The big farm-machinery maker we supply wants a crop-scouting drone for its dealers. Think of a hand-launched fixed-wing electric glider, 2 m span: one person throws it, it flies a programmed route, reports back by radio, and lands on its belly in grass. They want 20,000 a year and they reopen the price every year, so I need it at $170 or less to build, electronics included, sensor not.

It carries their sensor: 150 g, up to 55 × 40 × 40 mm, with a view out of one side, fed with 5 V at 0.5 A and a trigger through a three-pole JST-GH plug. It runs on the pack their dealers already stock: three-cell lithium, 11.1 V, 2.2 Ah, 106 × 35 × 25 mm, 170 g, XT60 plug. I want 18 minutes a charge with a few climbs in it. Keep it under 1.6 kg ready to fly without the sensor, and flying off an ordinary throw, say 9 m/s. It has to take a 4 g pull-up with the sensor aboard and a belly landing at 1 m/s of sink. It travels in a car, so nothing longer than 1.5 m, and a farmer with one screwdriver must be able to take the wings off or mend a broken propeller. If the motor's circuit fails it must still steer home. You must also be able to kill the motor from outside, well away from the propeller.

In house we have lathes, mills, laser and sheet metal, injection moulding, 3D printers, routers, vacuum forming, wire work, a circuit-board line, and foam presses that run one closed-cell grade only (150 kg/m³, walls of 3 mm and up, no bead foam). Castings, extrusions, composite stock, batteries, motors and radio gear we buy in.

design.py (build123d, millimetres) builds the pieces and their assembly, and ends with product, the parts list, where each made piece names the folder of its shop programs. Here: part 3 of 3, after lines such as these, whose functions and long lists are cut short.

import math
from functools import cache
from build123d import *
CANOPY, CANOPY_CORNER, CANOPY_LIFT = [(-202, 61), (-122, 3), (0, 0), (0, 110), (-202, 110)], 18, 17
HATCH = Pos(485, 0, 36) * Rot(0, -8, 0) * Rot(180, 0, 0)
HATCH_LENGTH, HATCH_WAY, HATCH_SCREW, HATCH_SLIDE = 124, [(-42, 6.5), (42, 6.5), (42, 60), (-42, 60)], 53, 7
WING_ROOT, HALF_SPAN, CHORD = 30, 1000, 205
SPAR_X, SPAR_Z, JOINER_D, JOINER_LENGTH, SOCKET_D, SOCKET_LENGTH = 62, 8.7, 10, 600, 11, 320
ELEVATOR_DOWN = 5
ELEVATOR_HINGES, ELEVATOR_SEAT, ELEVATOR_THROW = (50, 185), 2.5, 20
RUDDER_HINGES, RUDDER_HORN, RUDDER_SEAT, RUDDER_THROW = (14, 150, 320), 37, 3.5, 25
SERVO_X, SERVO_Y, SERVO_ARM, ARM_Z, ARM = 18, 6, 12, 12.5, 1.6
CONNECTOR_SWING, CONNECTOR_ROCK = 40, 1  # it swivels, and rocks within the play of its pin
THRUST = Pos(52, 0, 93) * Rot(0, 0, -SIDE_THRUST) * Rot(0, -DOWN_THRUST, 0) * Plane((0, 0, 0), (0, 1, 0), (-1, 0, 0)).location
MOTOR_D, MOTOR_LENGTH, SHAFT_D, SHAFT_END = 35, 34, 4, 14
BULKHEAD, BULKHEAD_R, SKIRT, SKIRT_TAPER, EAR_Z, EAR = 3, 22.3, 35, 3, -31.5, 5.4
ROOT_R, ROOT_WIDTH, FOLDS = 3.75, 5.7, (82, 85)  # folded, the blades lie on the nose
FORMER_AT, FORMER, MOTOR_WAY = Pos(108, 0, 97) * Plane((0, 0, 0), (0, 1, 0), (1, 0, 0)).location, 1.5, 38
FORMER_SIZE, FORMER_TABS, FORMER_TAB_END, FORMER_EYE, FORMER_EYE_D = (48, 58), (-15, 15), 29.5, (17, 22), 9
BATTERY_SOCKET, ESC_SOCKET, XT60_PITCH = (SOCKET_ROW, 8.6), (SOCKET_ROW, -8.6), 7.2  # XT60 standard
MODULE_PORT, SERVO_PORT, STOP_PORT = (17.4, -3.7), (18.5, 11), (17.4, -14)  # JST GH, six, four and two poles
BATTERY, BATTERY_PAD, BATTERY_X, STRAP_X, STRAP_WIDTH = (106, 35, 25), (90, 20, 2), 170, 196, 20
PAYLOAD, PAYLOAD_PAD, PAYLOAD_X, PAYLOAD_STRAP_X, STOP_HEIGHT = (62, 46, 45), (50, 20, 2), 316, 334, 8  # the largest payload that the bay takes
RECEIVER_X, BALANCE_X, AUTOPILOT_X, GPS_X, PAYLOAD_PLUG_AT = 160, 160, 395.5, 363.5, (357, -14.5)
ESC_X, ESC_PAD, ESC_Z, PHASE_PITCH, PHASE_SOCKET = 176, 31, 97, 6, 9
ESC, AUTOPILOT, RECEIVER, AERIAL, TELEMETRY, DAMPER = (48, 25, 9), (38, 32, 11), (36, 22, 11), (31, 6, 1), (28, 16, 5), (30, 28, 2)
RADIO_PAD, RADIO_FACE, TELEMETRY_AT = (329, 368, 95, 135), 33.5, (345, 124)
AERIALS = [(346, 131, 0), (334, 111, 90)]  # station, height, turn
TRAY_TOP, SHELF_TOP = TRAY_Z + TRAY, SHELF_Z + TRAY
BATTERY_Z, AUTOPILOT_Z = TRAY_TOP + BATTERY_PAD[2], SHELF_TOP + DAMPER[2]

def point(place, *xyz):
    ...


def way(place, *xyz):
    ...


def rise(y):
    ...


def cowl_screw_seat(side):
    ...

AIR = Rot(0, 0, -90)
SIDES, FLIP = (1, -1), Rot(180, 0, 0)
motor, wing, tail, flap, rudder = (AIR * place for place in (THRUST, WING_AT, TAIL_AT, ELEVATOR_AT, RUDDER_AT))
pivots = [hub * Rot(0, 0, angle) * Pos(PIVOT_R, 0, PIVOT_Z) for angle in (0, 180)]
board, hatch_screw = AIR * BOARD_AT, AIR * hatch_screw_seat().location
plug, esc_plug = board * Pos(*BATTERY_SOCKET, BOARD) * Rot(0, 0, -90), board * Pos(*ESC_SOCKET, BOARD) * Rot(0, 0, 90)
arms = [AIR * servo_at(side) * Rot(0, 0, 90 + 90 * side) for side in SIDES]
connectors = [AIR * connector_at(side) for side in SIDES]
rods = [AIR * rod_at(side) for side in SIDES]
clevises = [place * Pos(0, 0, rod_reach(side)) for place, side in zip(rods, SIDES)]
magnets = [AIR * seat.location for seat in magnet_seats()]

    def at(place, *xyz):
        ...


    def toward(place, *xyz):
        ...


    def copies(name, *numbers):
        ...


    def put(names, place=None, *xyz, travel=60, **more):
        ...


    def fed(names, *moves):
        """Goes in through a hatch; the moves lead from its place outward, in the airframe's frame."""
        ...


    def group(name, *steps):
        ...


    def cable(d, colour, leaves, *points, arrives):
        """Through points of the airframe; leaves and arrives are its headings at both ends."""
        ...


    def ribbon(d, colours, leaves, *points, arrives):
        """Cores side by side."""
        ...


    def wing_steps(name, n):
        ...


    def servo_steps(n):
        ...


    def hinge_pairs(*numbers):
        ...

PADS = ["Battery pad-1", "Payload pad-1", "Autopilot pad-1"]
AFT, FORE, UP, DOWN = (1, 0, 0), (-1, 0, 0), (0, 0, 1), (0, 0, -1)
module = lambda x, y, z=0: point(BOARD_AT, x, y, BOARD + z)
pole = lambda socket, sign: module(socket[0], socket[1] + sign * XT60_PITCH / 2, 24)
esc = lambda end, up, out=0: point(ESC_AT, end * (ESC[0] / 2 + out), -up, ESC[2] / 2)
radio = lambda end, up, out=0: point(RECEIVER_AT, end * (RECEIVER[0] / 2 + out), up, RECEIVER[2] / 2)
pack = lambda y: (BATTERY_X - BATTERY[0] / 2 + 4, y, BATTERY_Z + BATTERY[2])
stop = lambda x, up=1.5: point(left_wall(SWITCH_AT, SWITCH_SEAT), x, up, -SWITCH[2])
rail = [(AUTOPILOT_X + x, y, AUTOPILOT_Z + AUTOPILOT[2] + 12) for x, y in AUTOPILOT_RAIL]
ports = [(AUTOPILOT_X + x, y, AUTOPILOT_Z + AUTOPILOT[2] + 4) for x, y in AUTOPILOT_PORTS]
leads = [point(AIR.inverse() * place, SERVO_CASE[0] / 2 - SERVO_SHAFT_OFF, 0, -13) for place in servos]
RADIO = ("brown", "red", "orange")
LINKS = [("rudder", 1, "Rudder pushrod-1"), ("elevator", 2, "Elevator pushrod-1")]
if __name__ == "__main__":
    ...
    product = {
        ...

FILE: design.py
        "joints": [
            {"name": "propeller", "type": "hinge", "on": "airframe", "moves": "propeller", "at": at(motor, 0, 0, -BULKHEAD - 10), "axis": toward(motor, 0, 0, 1)},
            *[{"name": f"blade {n} fold", "type": "hinge", "on": "propeller", "moves": f"blade {n}", "at": at(place, 0, 0, 0), "axis": toward(place, 0, 1, 0),
               "range": [0, FOLDS[n - 1]], "holds_by": "load"} for n, place in enumerate(pivots, 1)],
            {"name": "rudder", "type": "hinge", "on": "airframe", "moves": "rudder", "at": at(rudder, 0, 0, RUDDER_HINGES[1]), "axis": toward(rudder, 0, 0, 1),
             "range": [-RUDDER_THROW, RUDDER_THROW]},
            {"name": "elevator", "type": "hinge", "on": "airframe", "moves": "elevator", "at": at(tail, 0, ELEVATOR_HINGES[0], 0), "axis": toward(tail, 0, 1, 0),
             "range": [-ELEVATOR_THROW - ELEVATOR_DOWN, ELEVATOR_THROW - ELEVATOR_DOWN]},
            *[{"name": f"{name} servo", "type": "hinge", "on": "airframe", "moves": f"{name} servo", "at": at(arms[n - 1], 0, 0, 8), "axis": toward(arms[n - 1], 0, 0, 1)}
              for name, n, _ in LINKS],
            *[{"name": f"{name} connector", "type": "ball", "on": f"{name} servo", "moves": f"{name} rod", "at": at(connectors[n - 1], 0, 0, -ARM / 2),
               "axis": toward(connectors[n - 1], 0, 0, 1),
               "range": {"tilt": [-CONNECTOR_ROCK, CONNECTOR_ROCK], "lean": [-CONNECTOR_ROCK, CONNECTOR_ROCK], "turn": [-CONNECTOR_SWING, CONNECTOR_SWING]}} for name, n, _ in LINKS],
        ],
        "stops": [{"joint": f"blade {n} fold", "at": 0, "between": [f"Propeller blade-{n}", "Yoke-1"]} for n in (1, 2)],
        "loops": [{"between": [f"{name} rod", name], "at": at(clevises[n - 1], 0, 0, 0), "axis": toward(clevises[n - 1], 1, 0, 0)} for name, n, _ in LINKS],
        "bends": [[wire, f"Pushrod sleeve-{n}"] for _, n, wire in LINKS],
        "drives": [
            {"joint": "propeller", "by": ["Motor stator-1", "Motor rotor-1"], "rated": 0.2, "peak": 0.27, "speed": 54000},
            {"joint": "rudder", "by": ["Servo case-1", "Servo output-1"], "rated": 0.09, "peak": 0.26, "speed": 340},
            {"joint": "elevator", "by": ["Servo case-2", "Servo output-2"], "rated": 0.08, "peak": 0.24, "speed": 360},
        ],
        # 11.1 V motor rail, 22 A at full throttle: pack, 14 AWG leads, XT60 plug (the isolator), the module's 30 A fuse, shunt and power switch, XT60 plug, speed controller.
        # The controller feeds the motor by three 18 AWG phase wires with bullet plugs; it brakes it, and cuts it on signal loss or low voltage.
        # The stop switch on the left side has two poles: one opens the throttle signal, and the other turns off the module's power switch,
        # which cuts the controller's supply, so the motor stops whatever autopilot or controller does.
        # 11.1 V control branch, 2 A at most: taken ahead of the motor's fuse through a 4 A fuse of its own, so the aircraft glides home under control if that one blows.
        # 5 V 2 A servo rail, from that branch: the module's second converter, a four-core lead, the autopilot's rail, a three-core lead to each servo (0.7 A stalled).
        # 5 V 2 A avionics rail, from that branch: the module's first converter, a six-core lead with the volt and ampere signals, the autopilot (0.2 A),
        # and from it receiver, GPS receiver, telemetry radio (0.3 A together) and the payload's lead (0.5 A).
        "cables": [
            *[cable(3.4, colour, UP, pack(y), (140, y, 112), (196, y, 117), (221, y, 119), pole(BATTERY_SOCKET, s), arrives=DOWN)
              for s, colour, y in ((1, "red", 12), (-1, "black", 5))],
            # The four cores of the balance lead are drawn as one
            cable(1.3, "white", UP, pack(-8), (132, -8, 102), (BALANCE_X - 3.8, -8, BATTERY_Z + BATTERY[2] + 2.5), arrives=AFT),
            cable(3.4, "red", AFT, esc(1, 7), (207, -25, 106), (222, -20, 123), (232, -15, 120), pole(ESC_SOCKET, -1), arrives=DOWN),
            cable(3.4, "black", AFT, esc(1, -7), (214, -29, 93), (222, -29, 109), (226, -20, 127), (231, -11, 129), (235, -4, 122), pole(ESC_SOCKET, 1), arrives=DOWN),
            # The phase wires leave the cup at the stator's foot, and run outside its skirt, through the foam and the former
            *[cable(2.3, colour, FORE, esc(-1, k * PHASE_PITCH, PHASE_SOCKET), (124, -23 + k, 83 + k * 3),
                    point(FORMER_AT, -FORMER_EYE[0] + k * 1.7, -FORMER_EYE[1] + k * 1.7, FORMER / 2), (99, -4.5 + k * 2.4, 69.5 + k * 0.5),
                    *[point(THRUST, k * 2.4, r, z) for r, z in ((25.6, -34), (24.8, -17), (22.6, -8.7), (MOTOR_D / 2 - 0.5, -6.2))],
                    arrives=way(THRUST, 0, -1, 0)) for k, colour in ((-1, "red"), (0, "yellow"), (1, "blue"))],
            # The power switch's input, out to the stop switch's second pole and back
            *[cable(0.8, "white", UP, module(STOP_PORT[0], STOP_PORT[1] + s * 0.6, 4.3), (272 + s, -21 + s, 97), (278 + 3 * s, -26, 113), stop(3 * s, -1.5), arrives=(0, -1, 0))
              for s in (-1, 1)],
            # Throttle: the signal through the stop switch, and its return
            cable(1.1, "orange", AFT, esc(1, 11), (225, -33, 108), (258, -27, 117), (274, -24, 123), stop(-3), arrives=(0, -1, 0)),
            cable(1.1, "orange", (0, 1, 0), stop(3), (295, -25, 127), (330, -29, 136), (354, -25, 136), (368, -15, 135), (398, -9, 135), rail[0], arrives=DOWN),
            cable(1.1, "brown", AFT, esc(1, 9.8), (225, -33, 106.5), (258, -31, 116), (275, -29, 132), (330, -30, 137.5), (354, -26, 137.5), (368, -16, 136.5), (398, -8, 136.5), Vector(rail[0]) + (2.5, 0, 0), arrives=DOWN),
            *ribbon(1.1, RADIO, FORE, leads[1], (470, -5, 82), (440, -3, 104), (423, -2.5, 116), (417, -2.5, 129), rail[1], arrives=DOWN),
            *ribbon(1.1, RADIO, AFT, leads[0], (477, 6, 80), (468, 5, 90), (440, 3, 104), (423, 2.5, 116), (417, 2.5, 129), rail[2], arrives=DOWN),
            # These three leads pass the payload in the groove on the right wall
            *ribbon(0.8, ("red", "red", "white", "yellow", "black", "black"), UP, module(*MODULE_PORT, 4.3), (272, 8, 91), (280, 27, 79), (292, 30.5, 74), (303, 30.5, 73.6), (318, 30.5, 73.6),
                    (336, 30.5, 75), (354, 30, 84), (376, 24, 106), (384, 14, 125), ports[1], arrives=DOWN),
            *ribbon(0.9, ("red", "red", "black", "black"), UP, module(*SERVO_PORT, 4.3), (273, 17, 90), (281, 28, 81), (292, 30.5, 75.1), (303, 30.5, 74.7), (318, 30.5, 74.7),
                    (336, 30.5, 76.1), (354, 30, 85.4), (376, 23, 108), (388, 16, 123), (402, 10, 134), rail[3], arrives=DOWN),
            *ribbon(1.1, RADIO, AFT, radio(1, 0, 3), (230, 29, 92), (278, 32, 83), (292, 30.5, 76.4), (303, 30.5, 75.9), (318, 30.5, 75.9),
                    (336, 30.5, 77.4), (354, 30, 87), (374, 23, 110), (382, 16, 128), (391, 10, 128), ports[2], arrives=DOWN),
            *ribbon(0.8, ("red", "white", "yellow", "black"), UP, (GPS_X + 10, 4, SHELF_TOP + 4), (374, 6, 116), (378, 8, 122), ports[0], arrives=DOWN),
            *ribbon(0.8, ("red", "white", "black"), AFT, (PAYLOAD_PLUG_AT[0] + 2.85, PAYLOAD_PLUG_AT[1], SHELF_TOP + 2), (368, -14, 108), (362, -11, 121), (374, -8, 125), ports[3], arrives=DOWN),
            *ribbon(0.8, ("red", "white", "yellow", "black"), DOWN, (TELEMETRY_AT[0] + 10, 2.5 - RADIO_FACE, TELEMETRY_AT[1] - TELEMETRY[1] / 2), (362, -28, 110), (373, -20, 117), (382, -11, 127), ports[4], arrives=DOWN),
            # Coaxial leads to both aerials, which lie at right angles and away from the power wires
            *[cable(1.1, "grey", AFT, radio(1, up), (240, 33, 100 + up), (300, 33, z - 3), end, arrives=AFT)
              for (x, z, turn), up in zip(AERIALS, (8, 5)) for end in [(x - AERIAL[turn > 0] / 2, RADIO_FACE - 0.7, z)]],
        ],
        # The payload goes in through the deck hatch. It lies on its pad between the lip and the riser, under its strap, and looks through the window.
        "tools": [{"on": "Payload pad-1", "at": at(AIR, PAYLOAD_X, 0, TRAY_TOP + PAYLOAD_PAD[2]), "payload_kg": 0.15}],
        # It balances at 38% of the mean chord, 15% ahead of its neutral point, and at 31% with the payload; it trims near 11 m/s with the elevator as drawn.
        "balances": True,
        "stands": False,
        "order": [
            put("Left fuselage half-1"),
            group("motor mount", put("Motor bulkhead-1"), put(["Motor stator-1", "Motor rotor-1"], motor, 0, 0, -1),
                  *[put(copies(name, 1, 2, 3, 4), motor, 0, 0, 1, travel=25) for name in ("Motor washer", "Motor screw with thread lock")]),
            group("equipment", put("Equipment tray-1"), put(PADS, AIR, 0, 0, 1, travel=25)),
            group("servos", put("Servo tray-1"), *servo_steps(1), *servo_steps(2)),
            *[put(name, AIR, 0, 1, 0, travel=80) for name in ("@motor mount", "Former-1", "@equipment", "@servos", "Hatch nut-1", "Boom tube-1", "Right fuselage half-1")],
            put("Belly skid-1", AIR, 0, 0, -1, travel=20), put(["Payload window-1", "Motor stop switch-1"], AIR, 0, -1, 0, travel=20),
            *[put(f"Seat magnet-{n}", place, 0, 0, 1, travel=20) for n, place in enumerate(magnets, 1)],
            *[put(f"{name} root plate-1", AIR, 0, side, 0, travel=30) for name, side in (("Right", 1), ("Left", -1))],
            *[step for _, n, wire in LINKS for step in (
                put(f"Pushrod sleeve-{n}", rods[n - 1], 0, 0, 1, travel=720),
                group(f"rod {n}", put(wire), put(f"Clevis-{n}", rods[n - 1], 0, 0, 1, travel=15)), put(f"@rod {n}", rods[n - 1], 0, 0, 1, travel=850))],
            put("Tail seat-1", tail, 1, 0, 0, travel=90),
            group("tail", put("Tailplane-1"), put("Tailplane spar-1", tail, 0, 0, -1, travel=15),
                  group("elevator", put("Elevator joiner-1"), put(copies("Elevator half", 1, 2), flap, 0, 0, -1, travel=15),
                        put(["Control horn-2", "Clamp plate-1"], flap, 0, 0, -1, travel=15), put(copies("Horn screw", 3, 4, 5, 6), flap, 0, 0, -1, travel=25),
                        *[put(hinge_pairs(n), flap, -1, 0, 0, travel=20) for n in (1, 2, 3, 4)]),
                  put("@elevator", tail, 1, 0, 0, travel=75)),
            put("@tail", tail, 1, 0, 0, travel=100),
            group("rudder", put("Rudder-1"), put("Horn backplate-1", rudder, 0, -1, 0, travel=20), put("Control horn-1", rudder, 0, 1, 0, travel=15),
                  put(copies("Horn screw", 1, 2), rudder, 0, 1, 0, travel=25), *[put(hinge_pairs(n), rudder, -1, 0, 0, travel=20) for n in (5, 6, 7)]),
            put("@rudder", rudder, 1, 0, 0, travel=80),
            *[put(f"Clevis pin-{n}", clevises[n - 1], -1, 0, 0, travel=10) for n in (1, 2)],
            put(copies("Grub screw with thread lock", 1, 2), connectors[0], 0, 0, 1, travel=45),
            put("Cowl-1", AIR, -1, 0, 0, travel=70),
            *[put(f"Cowl screw-{n}", AIR * cowl_screw_seat(side).location, 0, 0, 1, travel=20) for n, side in enumerate(SIDES, 1)],

            group("yoke", put("Drive ring-1"), *[put(name, motor, 0, 0, 1, travel=25) for name in ("Spinner backplate-1", "Yoke-1")], *[step for n, place in enumerate(pivots, 1) for step in (
                put(f"Propeller blade-{n}", place, 1, 0, 0, travel=15), put(f"Pivot pin-{n}", place, 0, 1, 0, travel=20))]),
            *[put(name, motor, 0, 0, 1, travel=45) for name in ("Collet-1", "@yoke", "Hub washer-1", "Hub nut-1", "Spinner-1", "Spinner screw with nylon patch-1")],
            wing_steps("Right", 1), wing_steps("Left", 2),
            put("Wing joiner-1", AIR, 0, 1, 0, travel=420), put("@right wing", AIR, 0, 1, 0, travel=340), put("@left wing", AIR, 0, -1, 0, travel=340),
            put(copies("Wing screw", 1, 2), wing, 0, 0, -1, travel=20),
            # The electronics go into the closed fuselage by the ways that they are serviced through
            fed("Speed controller-1", (0, 22, 0), (0, 0, 110)), fed("Receiver-1", (0, -22, 0), (0, 0, 110)),
            group("module", put("Power module-1"), put(["Battery socket-1", "Controller socket-1", "Power switch-1"], board, 0, 0, 1, travel=15)),
            fed("@module", (0, 0, 5), (0, 3, 0), (-38, 0, 0), (0, 0, 120)), put(copies("Board screw", 1, 2), board, 0, 0, 1, travel=120),
            put("Controller plug-1", board, 0, 0, 1, travel=120),
            fed("Telemetry radio-1", (0, 22, 0), (0, 0, 90)), fed(copies("Aerial", 1, 2), (0, -22, 0), (0, 0, 110)),
            *[put(name, AIR, 0, 0, 1, travel=100) for name in ("Autopilot-1", "GPS receiver-1", "Payload plug-1")],
            # Both straps lie open round the tray from the time it goes in, and are only closed here
            put("Payload strap-1", in_place="wound"),
            fed("Battery-1", (0, 0, 36), (16, 0, 0), (0, 0, 95)), put("Battery strap-1", in_place="wound"),
            *[put(name, AIR, 0, 0, 1, travel=110) for name in ("Balance plug-1", "Battery plug-1")],
            put("Servo hatch-1", path=[toward(AIR * HATCH, HATCH_SLIDE, 0, 0.1), toward(AIR * HATCH, 0, 0, 60)]), put("Hatch screw-1", hatch_screw, 0, 0, 1, travel=20),
            *[step for name, cover, place, numbers in (("canopy", "Canopy-1", Rot(0, -CANOPY_LIFT, 0), (1, 2)), ("deck", "Deck hatch-1", Rot(0, 0, 0), (3, 4))) for step in (
                group(name, put(cover), *[put(f"Lid magnet-{n}", magnets[n - 1], 0, 0, -1, travel=10) for n in numbers]), put(f"@{name}", AIR * place, 0, 0, 1, travel=90))],
        ],
        "show": [
            {"move": {"rudder": RUDDER_THROW, "elevator": -ELEVATOR_THROW - ELEVATOR_DOWN}, "seconds": 0.8},
            {"move": {"rudder": -RUDDER_THROW, "elevator": ELEVATOR_THROW - ELEVATOR_DOWN}, "seconds": 1},
            {"move": {"rudder": 0, "elevator": -12, "propeller": 720}, "seconds": 1},
            {"move": {"propeller": 2880, "rudder": 12, "elevator": -ELEVATOR_DOWN}, "seconds": 2, "steady": True},
            {"move": {"blade 1 fold": FOLDS[0], "blade 2 fold": FOLDS[1], "rudder": 0}, "seconds": 1.2},
        ],
        # The watts are the mean of a flight with several climbs; full throttle takes 245 W and gives 10 N.
        "spec": {"grams": 1200, "size": [2000, 1360, 441], "volts": 11.1, "watts": 60, "run_hours": 0.3, "use": "outdoor", "rpm": 9000,
                 # A pull-up of 4 g with the payload puts 8.7 N m on each wing root, 4.2 N m at the joiner's end and 6 N on each tip beyond the stiffener.
                 # A landing at 1 m/s of sink puts 260 N on the skid; a hand pushes the battery plug home.
                 "loads": [{"on": on, "newtons": newtons, "way": [0, 0, 1], "at": at(wing, SPAR_X, side * y, SPAR_Z + rise(y))}
                           for n, (name, side) in enumerate(zip(("Right", "Left"), SIDES), 1)
                           for on, newtons, y in ((f"Joiner socket-{n}", 28, WING_ROOT + 312), (f"Wing stiffener-{n}", 14, 600), (f"{name} wing-1", 6, 805))]
                 + [{"on": "Belly skid-1", "newtons": 260, "way": [0, 0, 1], "at": at(AIR, 334, 0, 0.5)},
                    {"on": "Battery socket-1", "newtons": 50, "way": toward(plug, 0, 0, -1), "at": at(plug, 0, 0, 8)}]},
    }
